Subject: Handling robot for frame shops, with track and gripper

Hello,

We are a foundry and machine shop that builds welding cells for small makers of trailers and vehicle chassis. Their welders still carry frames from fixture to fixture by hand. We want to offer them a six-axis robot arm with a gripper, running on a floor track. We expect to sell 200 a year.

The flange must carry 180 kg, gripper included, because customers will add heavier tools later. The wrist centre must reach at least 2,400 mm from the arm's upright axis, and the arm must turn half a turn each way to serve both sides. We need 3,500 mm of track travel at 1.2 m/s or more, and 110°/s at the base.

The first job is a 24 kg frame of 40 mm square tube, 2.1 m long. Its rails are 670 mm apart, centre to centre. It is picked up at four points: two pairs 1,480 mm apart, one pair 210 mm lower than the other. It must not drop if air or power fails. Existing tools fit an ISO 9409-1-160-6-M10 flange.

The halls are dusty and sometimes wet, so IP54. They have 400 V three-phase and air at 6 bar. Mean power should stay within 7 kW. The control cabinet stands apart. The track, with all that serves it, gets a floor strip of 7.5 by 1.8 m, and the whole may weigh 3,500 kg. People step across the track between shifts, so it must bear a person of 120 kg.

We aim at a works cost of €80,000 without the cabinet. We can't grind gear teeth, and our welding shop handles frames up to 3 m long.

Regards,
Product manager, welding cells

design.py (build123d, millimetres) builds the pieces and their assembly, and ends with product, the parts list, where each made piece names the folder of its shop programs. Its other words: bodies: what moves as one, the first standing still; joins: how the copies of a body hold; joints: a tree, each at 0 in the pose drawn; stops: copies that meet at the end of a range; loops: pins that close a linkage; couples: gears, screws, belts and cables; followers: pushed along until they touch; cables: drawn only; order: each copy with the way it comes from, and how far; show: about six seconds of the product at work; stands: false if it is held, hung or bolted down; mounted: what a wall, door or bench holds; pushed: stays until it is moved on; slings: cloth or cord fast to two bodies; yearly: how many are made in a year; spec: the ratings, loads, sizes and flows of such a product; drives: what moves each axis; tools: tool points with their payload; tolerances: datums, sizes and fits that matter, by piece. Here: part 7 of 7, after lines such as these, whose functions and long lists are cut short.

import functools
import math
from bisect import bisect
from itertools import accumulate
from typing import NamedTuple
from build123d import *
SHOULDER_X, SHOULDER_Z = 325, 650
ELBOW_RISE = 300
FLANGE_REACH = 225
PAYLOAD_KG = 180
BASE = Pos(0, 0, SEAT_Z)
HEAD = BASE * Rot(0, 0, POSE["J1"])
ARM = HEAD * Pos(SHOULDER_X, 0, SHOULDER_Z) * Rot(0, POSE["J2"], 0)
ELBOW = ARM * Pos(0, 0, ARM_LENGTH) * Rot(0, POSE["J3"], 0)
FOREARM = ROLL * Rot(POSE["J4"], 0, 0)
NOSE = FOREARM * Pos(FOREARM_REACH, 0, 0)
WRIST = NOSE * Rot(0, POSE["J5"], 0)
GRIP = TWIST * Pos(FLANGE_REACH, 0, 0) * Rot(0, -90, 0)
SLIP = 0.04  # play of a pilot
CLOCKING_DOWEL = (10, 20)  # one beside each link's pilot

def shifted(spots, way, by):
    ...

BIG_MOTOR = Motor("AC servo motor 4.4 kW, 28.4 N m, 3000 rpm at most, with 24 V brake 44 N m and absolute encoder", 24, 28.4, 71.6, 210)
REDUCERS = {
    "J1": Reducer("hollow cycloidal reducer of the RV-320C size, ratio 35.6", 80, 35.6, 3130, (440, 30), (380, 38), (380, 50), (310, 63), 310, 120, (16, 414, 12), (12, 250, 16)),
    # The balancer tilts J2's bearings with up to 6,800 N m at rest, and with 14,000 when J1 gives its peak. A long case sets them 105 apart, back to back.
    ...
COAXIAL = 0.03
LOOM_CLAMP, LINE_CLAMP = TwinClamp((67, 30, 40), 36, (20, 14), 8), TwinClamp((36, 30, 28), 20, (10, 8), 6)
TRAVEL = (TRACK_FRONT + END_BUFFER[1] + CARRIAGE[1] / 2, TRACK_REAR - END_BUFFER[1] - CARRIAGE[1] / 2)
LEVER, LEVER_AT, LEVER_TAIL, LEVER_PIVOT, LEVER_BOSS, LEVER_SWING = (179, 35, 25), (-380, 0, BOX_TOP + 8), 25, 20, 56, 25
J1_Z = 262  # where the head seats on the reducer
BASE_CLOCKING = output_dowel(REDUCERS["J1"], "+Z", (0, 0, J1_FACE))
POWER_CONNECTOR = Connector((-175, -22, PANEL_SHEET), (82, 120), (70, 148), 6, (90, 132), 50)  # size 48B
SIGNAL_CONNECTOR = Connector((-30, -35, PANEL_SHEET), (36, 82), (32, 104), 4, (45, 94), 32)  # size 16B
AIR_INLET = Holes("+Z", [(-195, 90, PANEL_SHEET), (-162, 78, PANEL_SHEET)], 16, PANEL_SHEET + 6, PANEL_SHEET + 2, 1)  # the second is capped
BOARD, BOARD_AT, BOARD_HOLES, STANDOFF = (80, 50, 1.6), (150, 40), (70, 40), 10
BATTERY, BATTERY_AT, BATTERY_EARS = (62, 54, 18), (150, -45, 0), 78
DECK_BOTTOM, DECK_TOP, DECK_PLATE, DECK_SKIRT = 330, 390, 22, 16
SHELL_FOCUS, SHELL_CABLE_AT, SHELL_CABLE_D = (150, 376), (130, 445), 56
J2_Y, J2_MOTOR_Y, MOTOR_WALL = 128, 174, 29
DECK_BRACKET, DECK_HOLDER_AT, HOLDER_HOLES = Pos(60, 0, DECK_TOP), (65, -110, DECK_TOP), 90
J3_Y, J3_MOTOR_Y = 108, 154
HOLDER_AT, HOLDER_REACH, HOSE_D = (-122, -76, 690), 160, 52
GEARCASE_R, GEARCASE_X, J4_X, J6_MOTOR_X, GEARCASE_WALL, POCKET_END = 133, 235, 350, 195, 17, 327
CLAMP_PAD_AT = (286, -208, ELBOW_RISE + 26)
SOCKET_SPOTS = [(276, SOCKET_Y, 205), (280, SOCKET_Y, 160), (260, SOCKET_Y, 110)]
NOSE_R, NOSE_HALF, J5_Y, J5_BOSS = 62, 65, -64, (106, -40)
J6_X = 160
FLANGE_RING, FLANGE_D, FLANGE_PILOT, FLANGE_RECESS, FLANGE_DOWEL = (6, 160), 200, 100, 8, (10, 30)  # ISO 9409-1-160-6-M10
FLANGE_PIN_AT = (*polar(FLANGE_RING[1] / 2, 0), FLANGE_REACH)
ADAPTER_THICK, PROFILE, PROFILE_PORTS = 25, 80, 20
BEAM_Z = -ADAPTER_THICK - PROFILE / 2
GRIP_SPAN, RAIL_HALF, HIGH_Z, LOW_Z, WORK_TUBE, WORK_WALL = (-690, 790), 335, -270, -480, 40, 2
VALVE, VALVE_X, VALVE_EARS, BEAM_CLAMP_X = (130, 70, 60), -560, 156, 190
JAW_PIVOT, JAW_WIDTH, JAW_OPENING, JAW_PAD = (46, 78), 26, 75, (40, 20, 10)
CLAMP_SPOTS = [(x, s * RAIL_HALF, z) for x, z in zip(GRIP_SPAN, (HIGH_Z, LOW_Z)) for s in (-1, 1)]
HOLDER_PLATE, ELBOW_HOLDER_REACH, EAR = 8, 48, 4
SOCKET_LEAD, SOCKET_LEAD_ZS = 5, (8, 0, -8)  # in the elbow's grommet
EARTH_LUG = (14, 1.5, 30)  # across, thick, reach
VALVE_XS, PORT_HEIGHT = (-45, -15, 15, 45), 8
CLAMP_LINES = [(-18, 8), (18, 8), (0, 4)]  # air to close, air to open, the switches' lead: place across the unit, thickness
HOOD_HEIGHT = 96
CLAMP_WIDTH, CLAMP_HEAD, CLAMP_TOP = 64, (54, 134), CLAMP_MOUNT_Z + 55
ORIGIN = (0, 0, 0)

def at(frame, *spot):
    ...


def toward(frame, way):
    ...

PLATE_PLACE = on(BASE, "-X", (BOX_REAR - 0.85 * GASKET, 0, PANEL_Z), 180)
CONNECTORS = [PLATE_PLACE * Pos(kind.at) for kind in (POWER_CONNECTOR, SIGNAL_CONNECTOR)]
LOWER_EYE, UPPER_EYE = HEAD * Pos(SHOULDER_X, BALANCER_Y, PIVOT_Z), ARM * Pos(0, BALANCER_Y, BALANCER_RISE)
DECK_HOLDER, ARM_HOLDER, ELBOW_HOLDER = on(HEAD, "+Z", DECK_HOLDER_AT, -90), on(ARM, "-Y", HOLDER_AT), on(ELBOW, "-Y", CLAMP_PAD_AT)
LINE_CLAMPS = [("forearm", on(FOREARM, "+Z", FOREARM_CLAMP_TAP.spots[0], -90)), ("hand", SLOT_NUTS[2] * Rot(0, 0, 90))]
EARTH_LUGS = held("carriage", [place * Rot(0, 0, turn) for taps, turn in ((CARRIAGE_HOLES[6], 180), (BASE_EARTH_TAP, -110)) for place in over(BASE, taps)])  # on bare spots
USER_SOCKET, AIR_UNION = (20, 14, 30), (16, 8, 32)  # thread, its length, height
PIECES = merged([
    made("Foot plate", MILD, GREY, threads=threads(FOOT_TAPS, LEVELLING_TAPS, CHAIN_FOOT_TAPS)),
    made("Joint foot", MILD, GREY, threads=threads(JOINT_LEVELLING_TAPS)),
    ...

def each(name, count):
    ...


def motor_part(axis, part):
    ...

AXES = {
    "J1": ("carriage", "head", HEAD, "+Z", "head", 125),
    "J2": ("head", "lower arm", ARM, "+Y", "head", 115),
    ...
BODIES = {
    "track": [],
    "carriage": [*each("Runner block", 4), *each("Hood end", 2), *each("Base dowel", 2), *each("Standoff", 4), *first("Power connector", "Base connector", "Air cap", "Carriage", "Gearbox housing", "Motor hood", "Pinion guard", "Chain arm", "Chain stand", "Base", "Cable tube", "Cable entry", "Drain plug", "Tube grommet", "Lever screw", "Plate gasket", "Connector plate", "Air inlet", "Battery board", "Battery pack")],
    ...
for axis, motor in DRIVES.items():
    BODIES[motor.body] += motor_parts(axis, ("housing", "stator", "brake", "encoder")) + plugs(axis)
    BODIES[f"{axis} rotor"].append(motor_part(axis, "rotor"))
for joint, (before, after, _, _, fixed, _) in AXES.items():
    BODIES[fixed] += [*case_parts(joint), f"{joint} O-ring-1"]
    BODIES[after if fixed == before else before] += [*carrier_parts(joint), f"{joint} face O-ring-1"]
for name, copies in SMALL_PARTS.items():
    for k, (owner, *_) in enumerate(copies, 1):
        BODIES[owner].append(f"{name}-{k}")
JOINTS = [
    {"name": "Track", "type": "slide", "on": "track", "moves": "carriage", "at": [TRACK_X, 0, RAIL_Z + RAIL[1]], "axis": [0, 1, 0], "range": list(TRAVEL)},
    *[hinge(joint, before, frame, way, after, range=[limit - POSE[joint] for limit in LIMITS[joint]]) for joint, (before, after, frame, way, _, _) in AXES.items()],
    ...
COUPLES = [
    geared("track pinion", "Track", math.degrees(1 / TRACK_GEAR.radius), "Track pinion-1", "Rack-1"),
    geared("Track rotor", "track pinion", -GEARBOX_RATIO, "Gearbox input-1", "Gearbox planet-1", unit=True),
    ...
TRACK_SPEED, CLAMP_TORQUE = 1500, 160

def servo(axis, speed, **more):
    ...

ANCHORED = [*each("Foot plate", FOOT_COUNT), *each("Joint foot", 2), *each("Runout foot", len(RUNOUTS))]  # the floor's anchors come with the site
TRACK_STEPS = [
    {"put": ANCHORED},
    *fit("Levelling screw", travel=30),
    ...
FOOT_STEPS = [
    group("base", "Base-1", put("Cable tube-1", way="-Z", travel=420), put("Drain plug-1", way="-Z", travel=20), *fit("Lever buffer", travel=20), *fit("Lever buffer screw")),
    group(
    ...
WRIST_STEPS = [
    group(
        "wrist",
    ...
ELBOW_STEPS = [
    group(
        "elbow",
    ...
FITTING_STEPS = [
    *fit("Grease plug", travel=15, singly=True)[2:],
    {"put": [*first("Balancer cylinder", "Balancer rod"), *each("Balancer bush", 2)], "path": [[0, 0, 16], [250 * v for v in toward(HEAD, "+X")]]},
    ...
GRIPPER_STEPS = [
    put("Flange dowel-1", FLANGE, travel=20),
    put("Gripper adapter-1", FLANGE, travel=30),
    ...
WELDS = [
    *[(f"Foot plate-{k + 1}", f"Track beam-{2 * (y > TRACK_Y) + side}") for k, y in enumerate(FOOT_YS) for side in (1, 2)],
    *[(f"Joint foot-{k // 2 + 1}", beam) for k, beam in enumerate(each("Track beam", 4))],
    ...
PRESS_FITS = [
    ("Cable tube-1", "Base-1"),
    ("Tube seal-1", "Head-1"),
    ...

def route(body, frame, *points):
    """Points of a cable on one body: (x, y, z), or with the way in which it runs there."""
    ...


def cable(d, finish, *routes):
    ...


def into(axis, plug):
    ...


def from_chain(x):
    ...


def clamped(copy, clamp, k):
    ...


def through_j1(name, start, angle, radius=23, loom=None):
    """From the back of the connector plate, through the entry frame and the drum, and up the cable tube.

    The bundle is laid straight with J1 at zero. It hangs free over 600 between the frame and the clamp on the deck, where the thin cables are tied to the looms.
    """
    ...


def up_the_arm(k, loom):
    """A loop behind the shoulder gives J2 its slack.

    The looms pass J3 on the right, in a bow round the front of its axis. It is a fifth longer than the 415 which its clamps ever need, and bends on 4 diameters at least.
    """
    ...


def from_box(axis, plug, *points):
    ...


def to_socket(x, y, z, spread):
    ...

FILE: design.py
def to_clamp(k, across, d):
    (x, y, z), side, valve_x = CLAMP_SPOTS[k], math.copysign(1, CLAMP_SPOTS[k][1]), VALVE_X + VALVE_XS[k]
    top, lift = BEAM_Z + PROFILE / 2, 8 + across / 2.25
    start = (valve_x, across, top + VALVE[2] + PORT_HEIGHT, "+Z")
    if z == HIGH_Z:
        middle = [((VALVE_X + x) / 2, y / 3, z + CLAMP_TOP + 40), (x + across, 0.85 * y, z + CLAMP_TOP + 50)]
    else:
        middle = [(valve_x + 70, side * 20, start[2] + 30), (-220, side * 60, top + 14), (0, side * 112, top + 8), (250, side * 30, top + 6), (x - 100, side * 30, top + 6), (x + across, side * 130, top + 8), (x + across, 0.93 * y, top + 16)]
    return cable(d, AIR if across else SIGNAL, route("hand", GRIP, start, *[(a, b, c + lift) for a, b, c in middle], (x + across, y, z + CLAMP_TOP, "-Z")))


def to_lug(k, *points):
    return route("carriage", BASE, *points) + route("carriage", EARTH_LUGS[k][1], (EARTH_LUG[2], 0, 4.5, "-X"))


# Supplies, all from the control cabinet, which stands apart; its stop circuit cuts the seven drives, and the brakes close.
#   400 V three-phase from each drive, rated and peak: 21 A and 64 A for J2 and J3, 17 A and 45 A for J1 and the track, 8 A and 22 A
#   for the wrist's motors. Their power cores have 6, 4 and 1.5 mm2; J1 to J3 take the connector's 70 A contacts, the wrist its 40 A ones.
#   24 V, 8 A, for the seven brakes, each on its drive's brake output: a pair in each motor's power cable.
#   5 V, 2 A, and a serial line to each drive's encoder input; 3.6 V from the battery board keeps the counts: encoder cables.
#   24 V, 2 A, from the cabinet's input and output board for the valves and the clamps' switches; air at 6 bar: user lines.
#   Earth: a core in each power cable, and a lead of 10 mm2 each to the carriage and the base. Fuses and breakers are in the cabinet.
# The track motor takes its own two cables, and its encoder's battery is in the cabinet; the rest enter by the base's connectors.
# J1 and J2 have their own cables through the cable tube; two looms go up the lower arm to the junction box for J3 to J6 and the spare sockets.
# All moving cables are robot cables for 360 degrees of twist a metre.
# The gripper's air and signals go up in the hose, and on in two slack spans between clamps: one round J4, one round J5 and J6.
POWER, SIGNAL, LOOM, AIR, EARTH = "black rubber", "#25272a rubber", "#d9d9d4 plastic", "#2d8fe0 plastic", "#7f9c2c plastic"
POWER_IN, SIGNAL_IN = POWER_CONNECTOR.at, SIGNAL_CONNECTOR.at
# With bends of three diameters the hose needs 1,090 between its holders over J2 and 875 over J3; it has a tenth more.
HOSE_TAIL = 42
HOSE_START, HOSE_END = (DECK_HOLDER_AT[0], DECK_HOLDER_AT[1] + HOSE_TAIL, DECK_TOP + ELBOW_HOLDER_REACH), (CLAMP_PAD_AT[0] + HOSE_TAIL, CLAMP_PAD_AT[1] - ELBOW_HOLDER_REACH, CLAMP_PAD_AT[2])
CABLES = [
    cable(30, POWER, from_chain(-60), route("carriage", BASE, (-780, 40, 170)), route("carriage", CONNECTORS[0], (0, 0, HOOD_HEIGHT, "-Z"))),
    cable(18, SIGNAL, from_chain(10), route("carriage", BASE, (-700, -20, 170)), route("carriage", CONNECTORS[1], (0, 0, HOOD_HEIGHT, "-Z"))),
    cable(12, LOOM, from_chain(50), route("carriage", BASE, (-660, 60, 230)), route("carriage", PLATE_PLACE * Pos(AIR_INLET.spots[0]), (0, 0, AIR_UNION[2], "-Z"))),
    cable(12, POWER, from_chain(-90), route("carriage", BASE, (-800, 150, 130), (-640, 310, 50), (-480, 365, 10, "+X"), (0, 365, 8, "+X"), (300, 340, 9), (470, 200, 20), (495, 110, 55), (450, 40, 150)), into("Track", "Power")),
    cable(8, SIGNAL, from_chain(-30), route("carriage", BASE, (-770, 190, 150), (-640, 335, 50), (-480, 385, 9, "+X"), (0, 385, 6, "+X"), (320, 355, 8), (500, 200, 16), (520, 110, 55), (470, 30, 240)), into("Track", "Encoder")),
    cable(7, EARTH, from_chain(75), to_lug(0, (-640, -70, 110), (-600, -80, 25))),
    cable(7, EARTH, from_chain(90), to_lug(1, (-560, -90, 215), (-500, -310, 120), (-260, -370, 60))),
    cable(12, LOOM, through_j1("J1 power", POWER_IN, 160), route("head", HEAD, (-70, 55, 480), (-200, 70, 480), (-285, 10, 488)), into("J1", "Power")),
    cable(8, LOOM, through_j1("J1 encoder", SIGNAL_IN, 195), route("head", HEAD, (-70, 44, 500), (-200, 62, 505), (-265, 0, 560)), into("J1", "Encoder")),
    cable(14, POWER, through_j1("J2 power", POWER_IN, 90), route("head", HEAD, (50, 80, 460), (SHELL_CABLE_AT[0], 205, SHELL_CABLE_AT[1] - 8, "+Y"), (175, 272, 465)), into("J2", "Power")),
    cable(8, SIGNAL, through_j1("J2 encoder", SIGNAL_IN, 125), route("head", HEAD, (40, 80, 480), (SHELL_CABLE_AT[0], 205, SHELL_CABLE_AT[1] + 10, "+Y"), (145, 290, 490), (200, 358, 564)), into("J2", "Encoder")),
    cable(LOOM_CLAMP.cables[0], POWER, through_j1("power loom", shifted([POWER_IN], "+X", 34)[0], -60, loom=0), up_the_arm(0, "power loom")),
    cable(LOOM_CLAMP.cables[1], SIGNAL, through_j1("signal loom", SIGNAL_IN, 45, loom=1), up_the_arm(1, "signal loom")),
    from_box("J3", "Power", (-70, 178, 213), (-32, 236, 165)),
    from_box("J3", "Encoder", (-70, 175, 235), (0, 260, 235), (10, 325, 160)),
    from_box("J4", "Power", (-85, 80, 220), (-50, -40, 222), (20, -128, 250)),
    from_box("J4", "Encoder", (-95, 80, 222), (-65, -20, 235), (-35, -110, 275)),
    from_box("J5", "Power", (-70, 150, 300), (0, 138, 390)),
    from_box("J5", "Encoder", (-65, 148, 270), (-15, 138, 355)),
    from_box("J6", "Power", (-90, 95, 300), (-35, 20, 385)),
    from_box("J6", "Encoder", (-85, 90, 265), (-55, 20, 345)),
    *[to_socket(*spot, spread) for spot, spread in zip(SOCKET_SPOTS, SOCKET_LEAD_ZS)],
    cable(4, "red rubber", route("carriage", PLATE_PLACE, (*BATTERY_AT[:2], -BATTERY[2], "-Z"), (BOARD_AT[0] + 15, 0, -50), (BOARD_AT[0] + 20, BOARD_AT[1], -16, "+Z"))),
    cable(4, SIGNAL, route("carriage", PLATE_PLACE, (BOARD_AT[0] - 28, BOARD_AT[1], -16, "-Z"), (40, 10, -60), (SIGNAL_IN[0], SIGNAL_IN[1] + 25, -12, "+Z"))),
    cable(10, AIR, through_j1("air", AIR_INLET.spots[0], -130), route("head", HEAD, (0, -24, 450), (*HOSE_START, "-Y"))),
    cable(8, SIGNAL, through_j1("user", SIGNAL_IN, 0, 0), route("head", HEAD, (5, -36, 456), (*HOSE_START[:2], HOSE_START[2] + 12, "-Y"))),
    cable(
        HOSE_D,
        "#8b8e92 plastic",
        route("head", HEAD, (*HOSE_START, "-Y"), (HOSE_START[0], DECK_HOLDER_AT[1] - 30, HOSE_START[2], "-Y"), (15, -335, 620, (-0.6, -0.1, 1))),
        route("lower arm", ARM, (-470, -310, 250, (0.05, 0.1, 1)), (-290, -268, 450, (1, 0.2, 0.55))),
        route("lower arm", ARM_HOLDER, (0, -40, HOLDER_REACH, "+Y"), (0, 40, HOLDER_REACH, "+Y")),
        route("elbow", ELBOW, (-42, HOSE_END[1], 160, (0.25, 0, 1)), (CLAMP_PAD_AT[0] - 40, *HOSE_END[1:], "+X"), (*HOSE_END, "+X")),
    ),
    *[
        cable(
            LINE_CLAMP.cables[k],
            finish,
            route("elbow", ELBOW, (HOSE_END[0], HOSE_END[1] - off, HOSE_END[2], "+X")),
            route("forearm", FOREARM, (490, -220 - off, -220, "+X"), (650, -135 - off, 30, (0.4, 0.4, 1))),
            clamped(LINE_CLAMPS[0], LINE_CLAMP, k),
            route("forearm", NOSE, (-150, 40, 170 + off, (1, 0.3, 0))),
            route("wrist", WRIST, (0, 170 + off, 370, (1, 0.3, 0))),
            route("hand", GRIP, (BEAM_CLAMP_X + 110, off, 70, "-Z")),
            clamped(LINE_CLAMPS[1], LINE_CLAMP, k),
            route("hand", GRIP, (0, 134 + off, -10, "-X"), (-250, 14 + off, -18, "-X"), (VALVE_X + VALVE[0] / 2, 2 * off, BEAM_Z + PROFILE / 2 + 18, "-X")),
        )
        for k, (finish, off) in enumerate(((AIR, 6), (SIGNAL, -6)))
    ],
    *[to_clamp(k, *line) for k in range(len(CLAMP_SPOTS)) for line in CLAMP_LINES],
]

def coaxial_seats(joint, x, seat_y, motor_y, z, other_seat):
    """A reducer's face and bore are the datums of its motor's bore."""
    radius = REDUCERS[joint].spigot[0] / 2
    face, bore = [x + radius + 5, seat_y, z], [x + radius, seat_y + 6, z]
    return {"datums": [face, bore], "features": [*[{"at": spot, "size": "H7"} for spot in (bore, other_seat)], {"at": [x + BIG_MOTOR.pilot / 2, motor_y - 3, z], "size": "H7", "position": COAXIAL}]}


product = {
    "name": "Six-axis industrial robot arm with gripper, on a floor track",
    "yearly": 200,
    "pieces": PIECES,
    "bodies": BODIES,
    "joins": [
        *[[*pair, "weld"] for pair in WELDS],
        *[[*pair, "press"] for pair in PRESS_FITS],
        ["J6 coupling-1", motor_part("J6", "rotor"), "clamp"],
        *[[*pair, "glue"] for pair in zip(each("Jaw pad", 4), each("Clamp jaw", 4))],  # bonded by the clamp's maker
    ],
    "joints": JOINTS,
    "stops": [{"joint": "Track", "at": end, "between": ["Carriage-1", buffer]} for end, buffer in zip(TRAVEL, ("End buffer-1", "End buffer-3"))]
    + [{"joint": "stop lever", "at": side * LEVER_SWING, "between": ["Stop lever-1", pad]} for side, pad in zip((-1, 1), each("Lever buffer", 2))],
    "followers": [{"joint": "stop lever", "between": ["Stop lever-1", "Head-1"], "pushed": True}],
    "loops": [{"between": ["balancer rod", "lower arm"], "at": at(UPPER_EYE, *ORIGIN), "axis": toward(ARM, "+Y")}],
    "couples": COUPLES,
    "slings": [["Cable chain-1", "track", "carriage"]],
    "drives": [
        servo("Track", TRACK_SPEED),
        *[servo(joint, AXES[joint][5]) for joint in ("J1", "J2", "J3", "J4")],
        servo("J5", AXES["J5"][5], **{"with": "J4"}),
        servo("J6", AXES["J6"][5], **{"with": "J5"}),  # and with J4
        # A clamp has no brake: its toggle goes past centre and holds without air
        *[{"joint": f"jaw {k}", "by": [f"Clamp body-{k}", f"Clamp jaw-{k}"], "rated": CLAMP_TORQUE, "peak": CLAMP_TORQUE, "speed": 150, "brake": True} for k in range(1, 5)],
    ],
    "tools": [{"on": "Tool flange-1", "at": at(GRIP, *ORIGIN), "payload_kg": PAYLOAD_KG}],
    "cables": CABLES,
    "order": TRACK_STEPS + FOOT_STEPS + ELBOW_STEPS + WRIST_STEPS + FITTING_STEPS + GRIPPER_STEPS,
    "show": [
        {"move": {"Track": -600, "J1": -50, "J2": 10, "J5": -10, "J6": 25}, "seconds": 1.3},
        {"move": {"J2": 32, "J3": -6, "J5": -26}, "seconds": 0.9},
        *[{"move": {f"jaw {k}": angle for k in range(1, 5)}, "seconds": 0.5} for angle in (JAW_OPENING, 0)],
        {"move": {"J2": -5, "J3": -25, "J4": 20, "J5": 10, "J6": 0}, "seconds": 1.1},
        {"move": {"Track": 0, "J1": 135, "J2": 15, "J3": -10, "J4": 0, "J5": -5, "J6": -20}, "seconds": 2},
        {"move": {"J1": 0, "J2": 0, "J3": 0, "J5": 0, "J6": 0}, "seconds": 1.5},
    ],
    "tolerances": {
        "Tool flange": {
            "features": [
                {"at": [*FLANGE_PIN_AT[:2], FLANGE_REACH - 5], "d": 10, "size": "H7", "position": 0.03},
                {"at": [0, FLANGE_PILOT / 2, FLANGE_REACH - 4], "size": "H7"},
                {"at": [0, FLANGE_D / 2, FLANGE_REACH - 4], "size": "h8"},
            ]
        },
        "Gripper adapter": {"features": [{"at": [*FLANGE_PIN_AT[:2], -5], "d": 10, "size": "H7", "position": 0.03}, {"at": [0, (FLANGE_PILOT - SLIP) / 2, 3], "size": "h7"}]},
        "Base": {"features": [{"at": list(shifted(BASE_CLOCKING.spots, "-Z", 5)[0]), "d": CLOCKING_DOWEL[0], "size": "H7", "position": 0.05}]},
        "Head": coaxial_seats("J2", SHOULDER_X, J2_Y, J2_MOTOR_Y, SHOULDER_Z, [REDUCERS["J1"].spigot[0] / 2, 0, J1_Z + 10]),
        "Elbow casing": coaxial_seats("J3", 0, J3_Y, J3_MOTOR_Y, 0, [J4_X - 6, 0, ELBOW_RISE + REDUCERS["J4"].spigot[0] / 2]),
        "Wrist body": {"features": [{"at": [0, J5_Y + 4, REDUCERS["J5"].spigot[0] / 2], "size": "H7"}]},
        "Tilt housing": {"features": [{"at": [J6_X - 4, 0, REDUCERS["J6"].spigot[0] / 2], "size": "H7"}]},
        "together": [["Base", "Carriage"], ["Bed lug", "Bed lug"]],
    },
    "stands": False,
    "mounted": ANCHORED,
    # The power is the mean at work: 5 kVA for the arm, and an estimated 2 for the track.
    "spec": {"grams": 2700000, "volts": 400, "watts": 7000, "ip": 54},
}
